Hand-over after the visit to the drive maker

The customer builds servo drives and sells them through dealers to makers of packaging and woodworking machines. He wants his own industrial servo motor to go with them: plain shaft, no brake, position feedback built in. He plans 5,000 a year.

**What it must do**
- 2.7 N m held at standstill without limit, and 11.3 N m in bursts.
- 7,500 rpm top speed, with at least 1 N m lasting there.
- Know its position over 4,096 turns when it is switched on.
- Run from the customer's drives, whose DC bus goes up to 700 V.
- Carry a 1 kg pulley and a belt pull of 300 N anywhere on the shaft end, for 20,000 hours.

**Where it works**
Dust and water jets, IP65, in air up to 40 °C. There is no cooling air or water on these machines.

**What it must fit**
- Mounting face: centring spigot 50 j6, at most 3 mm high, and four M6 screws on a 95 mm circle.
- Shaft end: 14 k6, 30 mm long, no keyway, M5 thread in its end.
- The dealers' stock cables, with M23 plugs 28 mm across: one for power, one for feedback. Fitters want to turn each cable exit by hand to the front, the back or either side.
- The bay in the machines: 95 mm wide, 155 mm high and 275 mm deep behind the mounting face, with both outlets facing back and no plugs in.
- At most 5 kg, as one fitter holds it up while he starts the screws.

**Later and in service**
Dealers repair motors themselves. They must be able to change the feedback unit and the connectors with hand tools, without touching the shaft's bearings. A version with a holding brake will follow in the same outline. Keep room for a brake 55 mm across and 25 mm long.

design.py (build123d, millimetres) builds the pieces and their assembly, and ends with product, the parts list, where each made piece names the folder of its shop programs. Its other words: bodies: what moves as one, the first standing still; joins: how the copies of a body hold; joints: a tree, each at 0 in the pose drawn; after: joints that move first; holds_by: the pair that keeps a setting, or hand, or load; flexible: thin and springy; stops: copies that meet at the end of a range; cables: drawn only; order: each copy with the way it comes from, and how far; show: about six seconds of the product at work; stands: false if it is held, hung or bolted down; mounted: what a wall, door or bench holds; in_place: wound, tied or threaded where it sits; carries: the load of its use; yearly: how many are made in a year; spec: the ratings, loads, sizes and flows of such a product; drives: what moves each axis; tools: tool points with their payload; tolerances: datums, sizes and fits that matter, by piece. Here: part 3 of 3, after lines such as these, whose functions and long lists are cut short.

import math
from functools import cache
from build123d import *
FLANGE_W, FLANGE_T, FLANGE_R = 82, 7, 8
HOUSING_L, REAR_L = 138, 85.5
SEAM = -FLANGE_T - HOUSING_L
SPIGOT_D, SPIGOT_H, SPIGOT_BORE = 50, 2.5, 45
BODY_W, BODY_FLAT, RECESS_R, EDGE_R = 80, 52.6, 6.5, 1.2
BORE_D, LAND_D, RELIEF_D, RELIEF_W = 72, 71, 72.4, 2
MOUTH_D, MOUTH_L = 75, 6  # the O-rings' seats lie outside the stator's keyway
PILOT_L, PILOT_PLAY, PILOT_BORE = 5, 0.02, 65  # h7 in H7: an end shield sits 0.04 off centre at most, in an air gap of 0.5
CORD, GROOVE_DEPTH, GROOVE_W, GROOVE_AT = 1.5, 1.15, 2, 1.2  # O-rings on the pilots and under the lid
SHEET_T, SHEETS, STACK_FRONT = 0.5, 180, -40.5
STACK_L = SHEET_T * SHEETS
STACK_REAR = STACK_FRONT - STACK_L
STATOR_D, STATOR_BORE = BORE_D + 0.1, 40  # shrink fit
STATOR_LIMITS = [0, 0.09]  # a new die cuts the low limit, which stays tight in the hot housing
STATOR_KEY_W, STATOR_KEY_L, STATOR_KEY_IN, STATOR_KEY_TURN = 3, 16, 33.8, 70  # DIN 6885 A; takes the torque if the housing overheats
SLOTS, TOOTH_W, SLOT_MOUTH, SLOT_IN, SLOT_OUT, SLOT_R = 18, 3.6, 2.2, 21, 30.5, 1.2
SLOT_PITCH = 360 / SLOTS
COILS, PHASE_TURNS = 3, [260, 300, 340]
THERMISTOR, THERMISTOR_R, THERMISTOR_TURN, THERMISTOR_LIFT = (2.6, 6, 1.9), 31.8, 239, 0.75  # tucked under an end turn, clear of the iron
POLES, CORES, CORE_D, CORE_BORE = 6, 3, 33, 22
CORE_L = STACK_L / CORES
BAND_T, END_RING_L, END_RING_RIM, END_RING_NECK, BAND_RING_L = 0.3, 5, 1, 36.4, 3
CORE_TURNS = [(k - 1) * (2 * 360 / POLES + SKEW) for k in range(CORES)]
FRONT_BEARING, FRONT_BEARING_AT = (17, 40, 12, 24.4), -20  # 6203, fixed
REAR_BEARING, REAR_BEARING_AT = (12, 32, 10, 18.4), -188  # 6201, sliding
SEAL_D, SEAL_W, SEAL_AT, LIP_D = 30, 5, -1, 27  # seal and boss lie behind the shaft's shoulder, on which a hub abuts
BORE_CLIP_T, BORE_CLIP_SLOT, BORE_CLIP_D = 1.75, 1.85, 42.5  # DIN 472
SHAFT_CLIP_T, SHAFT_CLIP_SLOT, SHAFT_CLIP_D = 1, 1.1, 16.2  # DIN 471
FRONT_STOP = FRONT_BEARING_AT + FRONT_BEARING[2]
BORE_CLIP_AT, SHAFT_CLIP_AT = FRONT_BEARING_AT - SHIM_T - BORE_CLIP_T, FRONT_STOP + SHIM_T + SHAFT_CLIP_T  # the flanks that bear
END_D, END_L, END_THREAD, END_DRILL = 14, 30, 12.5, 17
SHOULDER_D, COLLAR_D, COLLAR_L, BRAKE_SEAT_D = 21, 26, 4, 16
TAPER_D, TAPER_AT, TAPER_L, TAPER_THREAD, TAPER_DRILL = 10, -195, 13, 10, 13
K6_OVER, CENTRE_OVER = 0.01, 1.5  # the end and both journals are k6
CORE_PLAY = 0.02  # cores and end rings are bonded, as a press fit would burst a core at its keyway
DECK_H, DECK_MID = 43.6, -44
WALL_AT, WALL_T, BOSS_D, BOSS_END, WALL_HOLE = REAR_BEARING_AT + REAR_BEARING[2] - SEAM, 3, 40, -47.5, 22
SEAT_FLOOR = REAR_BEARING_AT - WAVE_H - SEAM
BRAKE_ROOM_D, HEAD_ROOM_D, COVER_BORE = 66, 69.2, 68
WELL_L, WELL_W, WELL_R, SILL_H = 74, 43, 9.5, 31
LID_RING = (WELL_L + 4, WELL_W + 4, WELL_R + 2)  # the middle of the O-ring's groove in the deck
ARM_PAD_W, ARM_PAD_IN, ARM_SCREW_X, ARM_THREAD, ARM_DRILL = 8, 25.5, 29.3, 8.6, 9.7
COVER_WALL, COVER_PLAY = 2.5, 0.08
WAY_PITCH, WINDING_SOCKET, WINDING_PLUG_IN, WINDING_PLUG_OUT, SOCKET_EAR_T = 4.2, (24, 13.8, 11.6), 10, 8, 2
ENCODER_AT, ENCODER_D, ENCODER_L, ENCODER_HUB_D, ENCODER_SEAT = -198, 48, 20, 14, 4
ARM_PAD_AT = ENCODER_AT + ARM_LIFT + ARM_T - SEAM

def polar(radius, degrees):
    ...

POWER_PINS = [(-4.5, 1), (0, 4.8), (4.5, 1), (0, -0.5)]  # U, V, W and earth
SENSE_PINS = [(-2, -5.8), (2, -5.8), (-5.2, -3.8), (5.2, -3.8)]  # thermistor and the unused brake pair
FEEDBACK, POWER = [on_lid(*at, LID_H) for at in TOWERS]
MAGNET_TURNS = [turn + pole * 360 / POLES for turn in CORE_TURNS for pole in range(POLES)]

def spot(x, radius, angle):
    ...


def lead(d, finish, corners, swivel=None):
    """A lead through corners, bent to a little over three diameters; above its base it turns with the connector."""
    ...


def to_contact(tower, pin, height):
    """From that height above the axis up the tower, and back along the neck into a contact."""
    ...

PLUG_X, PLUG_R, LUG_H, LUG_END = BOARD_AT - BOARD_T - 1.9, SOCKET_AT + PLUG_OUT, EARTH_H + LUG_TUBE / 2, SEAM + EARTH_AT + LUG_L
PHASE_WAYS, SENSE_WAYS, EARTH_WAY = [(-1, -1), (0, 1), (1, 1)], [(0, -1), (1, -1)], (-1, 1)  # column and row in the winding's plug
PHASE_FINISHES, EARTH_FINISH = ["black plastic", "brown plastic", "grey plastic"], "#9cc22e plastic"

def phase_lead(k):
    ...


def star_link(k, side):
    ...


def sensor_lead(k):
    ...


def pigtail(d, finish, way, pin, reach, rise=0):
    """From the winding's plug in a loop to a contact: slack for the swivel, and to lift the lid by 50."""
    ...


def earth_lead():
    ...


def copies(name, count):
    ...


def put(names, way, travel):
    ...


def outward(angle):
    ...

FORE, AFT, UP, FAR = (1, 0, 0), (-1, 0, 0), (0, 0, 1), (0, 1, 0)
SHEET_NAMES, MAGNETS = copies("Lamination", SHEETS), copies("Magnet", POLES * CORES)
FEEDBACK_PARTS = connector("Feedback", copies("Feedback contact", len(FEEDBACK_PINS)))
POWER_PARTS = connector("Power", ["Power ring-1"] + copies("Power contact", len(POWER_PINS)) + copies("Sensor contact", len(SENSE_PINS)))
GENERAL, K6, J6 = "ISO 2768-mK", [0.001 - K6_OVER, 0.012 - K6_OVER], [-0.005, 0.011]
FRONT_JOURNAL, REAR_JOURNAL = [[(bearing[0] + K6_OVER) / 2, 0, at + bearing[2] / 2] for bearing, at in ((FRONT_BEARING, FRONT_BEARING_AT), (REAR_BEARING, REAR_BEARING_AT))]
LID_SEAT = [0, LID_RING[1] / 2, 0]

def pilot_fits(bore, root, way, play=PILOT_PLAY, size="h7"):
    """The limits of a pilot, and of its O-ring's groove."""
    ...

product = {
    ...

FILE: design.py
    # Supply, fuses and stop circuit are the drive's, in its cabinet: it brakes the motor, then takes the torque off.
    # Power rail: inverter, bus to 700 V, 7.5 A lasting and 34 A peak; three 1 mm2 PTFE leads from the power contacts through the winding's plug to phases U, V and W, joined in star.
    # Earth: power receptacle's middle contact, which is bonded to its body; 1.5 mm2 green-yellow lead through the same plug; lug and screw on a bare, faced pad of the rear housing.
    # The lid lies on the housing, and the housings on each other, with bare machined faces.
    # Thermistor: the drive's temperature input, two sensor contacts, two leads through the same plug. The brake pair stays empty.
    # Feedback rail: 8 V 0.1 A from the drive; ten wires from the feedback contacts to the board, which holds the motor's data and makes 5 V 80 mA;
    # eight wires from the board to the encoder (5 V, ground, and the sine, cosine and data pairs). Each of these two bundles is drawn as one lead
    "cables": [
        *[phase_lead(k) for k in range(3)],
        star_link(0, -1),
        star_link(2, 1),
        earth_lead(),
        *[sensor_lead(k) for k in range(2)],
        *[pigtail(2, PHASE_FINISHES[k], PHASE_WAYS[k], POWER_PINS[k], reach) for k, reach in enumerate((9, 8.7, 6.4))],
        pigtail(2.1, EARTH_FINISH, EARTH_WAY, POWER_PINS[3], 7.5, 3),
        *[pigtail(0.8, "white plastic", SENSE_WAYS[k], SENSE_PINS[k], reach) for k, reach in enumerate((5, 3))],
        lead(3.4, "grey plastic", [spot(PLUG_X, PLUG_R, 90), spot(PLUG_X, PLUG_R + 11, 90), *to_contact(FEEDBACK, (0, 0), PLUG_R + 13)], "feedback elbow"),
        lead(2.2, "black plastic", [spot(PLUG_X, PLUG_R, 270), spot(PLUG_X, PLUG_R + 8.2, 270), spot(PLUG_X + 14.5, PLUG_R + 8.2, 270), spot(PLUG_X + 14.5, ENCODER_D / 2, 270)]),
    ],
    "order": [
        {"group": "stator", "steps": [
            {"put": SHEET_NAMES[:1]},
            *[put(sheet, AFT, 2) for sheet in SHEET_NAMES[1:]],
            put(copies("Slot liner", SLOTS), AFT, 100),
            # The coils are wound on formers and drawn into the slots together with the wedges; then the heads are wrapped and formed
            put(copies("Slot wedge", SLOTS), FORE, 100),
            *[{"put": [phase], "in_place": "wound"} for phase in copies("Phase winding", 3)],
            {"put": copies("Link sleeve", 3 * (COILS - 1)), "in_place": "threaded"},
            *[{"put": [wrap], "in_place": "wound"} for end in ("Front", "Rear") for wrap in copies(f"{end} head wrap", 3 * COILS)],
            put("Thermistor-1", outward(THERMISTOR_TURN), 8),
            put("Head ring-1", FORE, 15),
            put("Head ring-2", AFT, 15),
            put("Stator key-1", outward(STATOR_KEY_TURN), 5)]},
        {"group": "rotor", "steps": [
            {"put": ["Shaft-1"]},
            put("End ring-1", AFT, 180),
            *[step for k in range(CORES, 0, -1) for step in (put(f"Rotor key-{k}", outward(CORE_TURNS[k - 1]), 10), put(f"Rotor core-{k}", AFT, 175))],
            put("End ring-2", AFT, 90),
            *[put(name, outward(turn), 10) for name, turn in zip(MAGNETS, MAGNET_TURNS)],
            {"put": ["Rotor band-1"], "in_place": "wound"},
            put("Band ring-1", FORE, 70),
            put("Band ring-2", AFT, 85),  # the rotor is balanced now, on its journals
            put(["Rear bearing inner ring-1", "Rear bearing outer ring-1"], AFT, 35)]},
        {"group": "drive end", "steps": [
            {"put": ["Front flange-1"]},
            put(["Front bearing inner ring-1", "Front bearing outer ring-1"], AFT, 20),
            put("Bore shim-1", AFT, 10),
            put("Bore circlip-1", AFT, 10),
            put("Housing O-ring-1", AFT, 20),
            put("@rotor", AFT, 60),
            put("Shaft shim-1", FORE, 42),
            put("Shaft circlip-1", FORE, 42),
            put("Shaft seal-1", FORE, 40)]},
        {"group": "rear end", "steps": [
            {"put": ["Rear housing-1"]},
            put("Housing O-ring-2", FORE, 10),
            put("Wave washer-1", FORE, 55)]},
        {"group": "encoder", "steps": [
            {"put": ["Encoder body-1", "Encoder hub-1"]},
            put("Torque arm-1", FORE, 25),
            put(copies("Arm screw, thread lock", 2), FORE, 10)]},
        {"group": "board", "steps": [
            {"put": ["Feedback board-1"]},
            put(["Cable socket-1", "Encoder socket-1"], AFT, 5)]},
        # The receptacles come as kits of loose parts, O-rings and snap ring among them, and are built up on the lid at the bench. The crimped contacts are fed up
        # through the tower and latched into the insert while the cap is off. To change a receptacle later, the cap comes off and the flutes are turned over the screws.
        {"group": "lid", "steps": [
            {"put": ["Lid-1"]},
            put(copies("Base O-ring", 2), UP, 5),
            put(["Feedback base-1", "Power base-1"], UP, 10),
            put(["Feedback sleeve-1", "Power sleeve-1"], UP, 20),
            put(copies("Connector screw, thread lock", 8), UP, 25),
            put(copies("Friction O-ring", 2), UP, 10),
            put(copies("Elbow snap ring", 2), UP, 10),
            put(POWER_PARTS, UP, 20),
            put(FEEDBACK_PARTS, UP, 50),
            put(copies("Cap O-ring", 2), UP, 5),
            put(["Feedback cap-1", "Power cap-1"], UP, 35),
            put(copies("Cap screw, thread lock", 2), UP, 35)]},
        {"put": ["Stator housing-1"]},
        put("@stator", AFT, 125),
        put("Dowel-1", FORE, 12),
        put("Dowel-2", AFT, 12),
        put("@drive end", FORE, 205),
        put(copies("Flange screw, thread lock", 4), FORE, 20),
        put("@rear end", AFT, 72),
        put(copies("Housing screw, thread lock", 4), AFT, 20),
        put("@encoder", AFT, 40),
        put("Encoder screw, thread lock-1", AFT, 35),
        put(copies("Foot screw, thread lock", 2), AFT, 45),
        put("@board", AFT, 15),
        put(copies("Board screw, thread lock", 2), AFT, 20),
        put("Winding socket-1", UP, 15),  # the winding's crimped leads have been drawn up through the window, and are latched into it
        put("Socket screw, thread lock-1", UP, 15),
        put("Earth lug-1", UP, 10),
        put("Earth washer-1", UP, 10),
        put("Earth screw-1", UP, 15),
        put("Lid O-ring-1", UP, 5),
        {"put": ["Winding plug-1"], "path": [[-WINDING_PLUG_IN - 1, 0, 0], [0, 0, 15]]},  # with the lid held above the well
        put("@lid", UP, 10),
        # The third screw lies under the feedback receptacle's neck, which is swung aside for the driver
        *[step for part in ("Lid washer", "Lid screw") for step in (put([f"{part}-{k}" for k in (1, 2, 4)], UP, 60), {"put": [f"{part}-3"], "path": [[0, 0, 12], [0, -30, 0]]})],
        {"put": ["Cable plug-1"], "path": [[0, 0, 4], [-15, 0, 0]]},
        {"put": ["Encoder plug-1"], "path": [[0, 0, -4], [-15, 0, 0]]},
        {"group": "cover", "steps": [{"put": ["Rear cover-1"]}, put("Cover O-ring-1", FORE, 10)]},
        put("@cover", AFT, 10),
        put(copies("Cover screw, thread lock", 4), AFT, 15),
        put("Rating plate-1", FAR, 5),
        put("Warning sign-1", FAR, 5),
    ],
    "show": [{"move": {"power swivel": -180}, "seconds": 1}, {"move": {"feedback swivel": 90}, "seconds": 0.8}, {"move": {"shaft": 1080}, "seconds": 2, "steady": True},
             {"move": {"shaft": 720}, "seconds": 0.8}, {"move": {"feedback swivel": 0}, "seconds": 0.6}, {"move": {"power swivel": 0}, "seconds": 0.8}],
    "tolerances": {
        "Shaft": {"general": GENERAL, "datums": [[SHOULDER_D / 2 - 1, 0, FRONT_BEARING_AT], FRONT_JOURNAL, REAR_JOURNAL],
                  "features": [{"at": [(END_D + K6_OVER) / 2, 0, END_L / 2], "size": K6, "position": 0.035, "ra": 0.8},
                               {"at": [BRAKE_SEAT_D / 2 - 1, 0, SEAM + WALL_AT], "place": 0.15},
                               {"at": [SHAFT_CLIP_D / 2 + 0.2, 0, SHAFT_CLIP_AT], "place": 0.05},
                               {"at": [-(CORE_BORE - CORE_PLAY) / 2, 0, STACK_REAR + STACK_L / 2], "size": "h6", "position": 0.02},
                               # The taper is ground in one plunge with the round at its big end, to angle class AT6 of ISO 1947: this gauge diameter places the encoder within 0.1
                               {"at": [TAPER_D / 2, 0, TAPER_AT + 2], "size": [-0.01, 0.01], "position": 0.02, "ra": 0.4},
                               *[{"at": at, "size": K6, "ra": 0.4} for at in (FRONT_JOURNAL, REAR_JOURNAL)]]},
        "Front flange": {"general": GENERAL, "datums": [[0, BODY_W / 2 - 1, -FLANGE_T], pilot_fits(MOUTH_D, -FLANGE_T, -1)[0]["at"]],
                         "features": [*pilot_fits(MOUTH_D, -FLANGE_T, -1),
                                      {"at": [SPIGOT_D / 2, 0, 1], "size": J6, "position": 0.08},
                                      {"at": [0, BODY_W / 2 - 1, 0], "place": 0.04},
                                      {"at": [SEAL_D / 2, 0, SEAL_AT - SEAL_W / 2], "size": "H8", "position": 0.08, "ra": 1.6},
                                      {"at": [FRONT_BEARING[1] / 2 - 2, 0, FRONT_STOP], "place": 0.05},
                                      {"at": [BORE_CLIP_D / 2 - 0.6, 0, BORE_CLIP_AT], "place": 0.05},
                                      {"at": [FRONT_BEARING[1] / 2, 0, FRONT_STOP - 5], "size": "H7", "position": 0.03, "ra": 0.8}]},
        "Rear housing": {"general": GENERAL, "datums": [[0, BODY_W / 2 - 1, 0], pilot_fits(MOUTH_D, 0, 1)[0]["at"]],
                         "features": [*pilot_fits(MOUTH_D, 0, 1),
                                      {"at": [REAR_BEARING[1] / 2, 0, WALL_AT - 5], "size": "H7", "position": 0.03, "ra": 0.8},
                                      {"at": [REAR_BEARING[1] / 2 - 2, 0, SEAT_FLOOR], "place": 0.1},
                                      {"at": [0, -COVER_BORE / 2, PILOT_L / 2 - REAR_L], "size": "H8", "ra": 1.6},
                                      {"at": [ARM_SCREW_X + 3, 0, ARM_PAD_AT], "place": 0.1},
                                      {"at": [WELL_W / 2 + 0.5, DECK_H, DECK_MID], "place": 0.05, "ra": 1.6},
                                      {"at": [LID_RING[1] / 2, DECK_H - GROOVE_DEPTH, DECK_MID], "place": 0.05, "ra": 1.6}]},
        "Stator housing": {"general": GENERAL, "datums": [[0, BODY_W / 2 - 1, 0], [BORE_D / 2, 0, HOUSING_L / 2]],
                           "features": [{"at": [BORE_D / 2, 0, HOUSING_L / 2], "size": "H7"}, {"at": [0, BODY_W / 2 - 1, HOUSING_L], "place": 0.05},
                                        *[{"at": [MOUTH_D / 2, 0, z], "size": "H7", "position": 0.04, "ra": 1.6} for z in (MOUTH_L / 2, HOUSING_L - MOUTH_L / 2)]]},
        "Rear cover": {"general": GENERAL, "datums": [[0, BODY_W / 2 - 3, 0]], "features": pilot_fits(COVER_BORE, 0, 1, COVER_PLAY, "h8")},
        "Lid": {"general": GENERAL, "datums": [LID_SEAT], "features": [{"at": LID_SEAT, "place": 0.05, "ra": 1.6}]},
        "Rotor core": {"general": GENERAL, "datums": [[-CORE_D / 2 + 2, 0, 0], [-CORE_BORE / 2, 0, CORE_L / 2]],
                       "features": [{"at": [-CORE_BORE / 2, 0, CORE_L / 2], "size": "H7"}, {"at": [-CORE_D / 2, 0, CORE_L / 2], "size": [-0.05, 0.05], "position": 0.08}]},
        "End ring": {"general": GENERAL, "datums": [[-CORE_D / 2, 0, 0]], "features": [{"at": [-CORE_BORE / 2, 0, END_RING_L / 2], "size": "H7"}]},
        "Lamination": {"general": GENERAL, "datums": [[STATOR_D / 2 - 3, 0, 0], [STATOR_D / 2, 0, SHEET_T / 2]],
                       "features": [{"at": [STATOR_D / 2, 0, SHEET_T / 2], "size": STATOR_LIMITS}, {"at": [*polar(STATOR_BORE / 2, SLOT_PITCH / 2), SHEET_T / 2], "size": "H10", "position": 0.1}]},
    },
    "stands": False,
    "mounted": ["Front flange-1"],
    "spec": {"size": [275, FLANGE_W, 138], "grams": 4540, "ip": 65, "rpm": 7500,
             "celsius": [0, 100], "ambient": 95,  # the housing at full load in air of 40 C, and the air round the board
             "mates": [["Front flange-1", "PCD 95"]],
             "loads": [{"joint": "shaft", "newton_metres": 11.3}]},
}
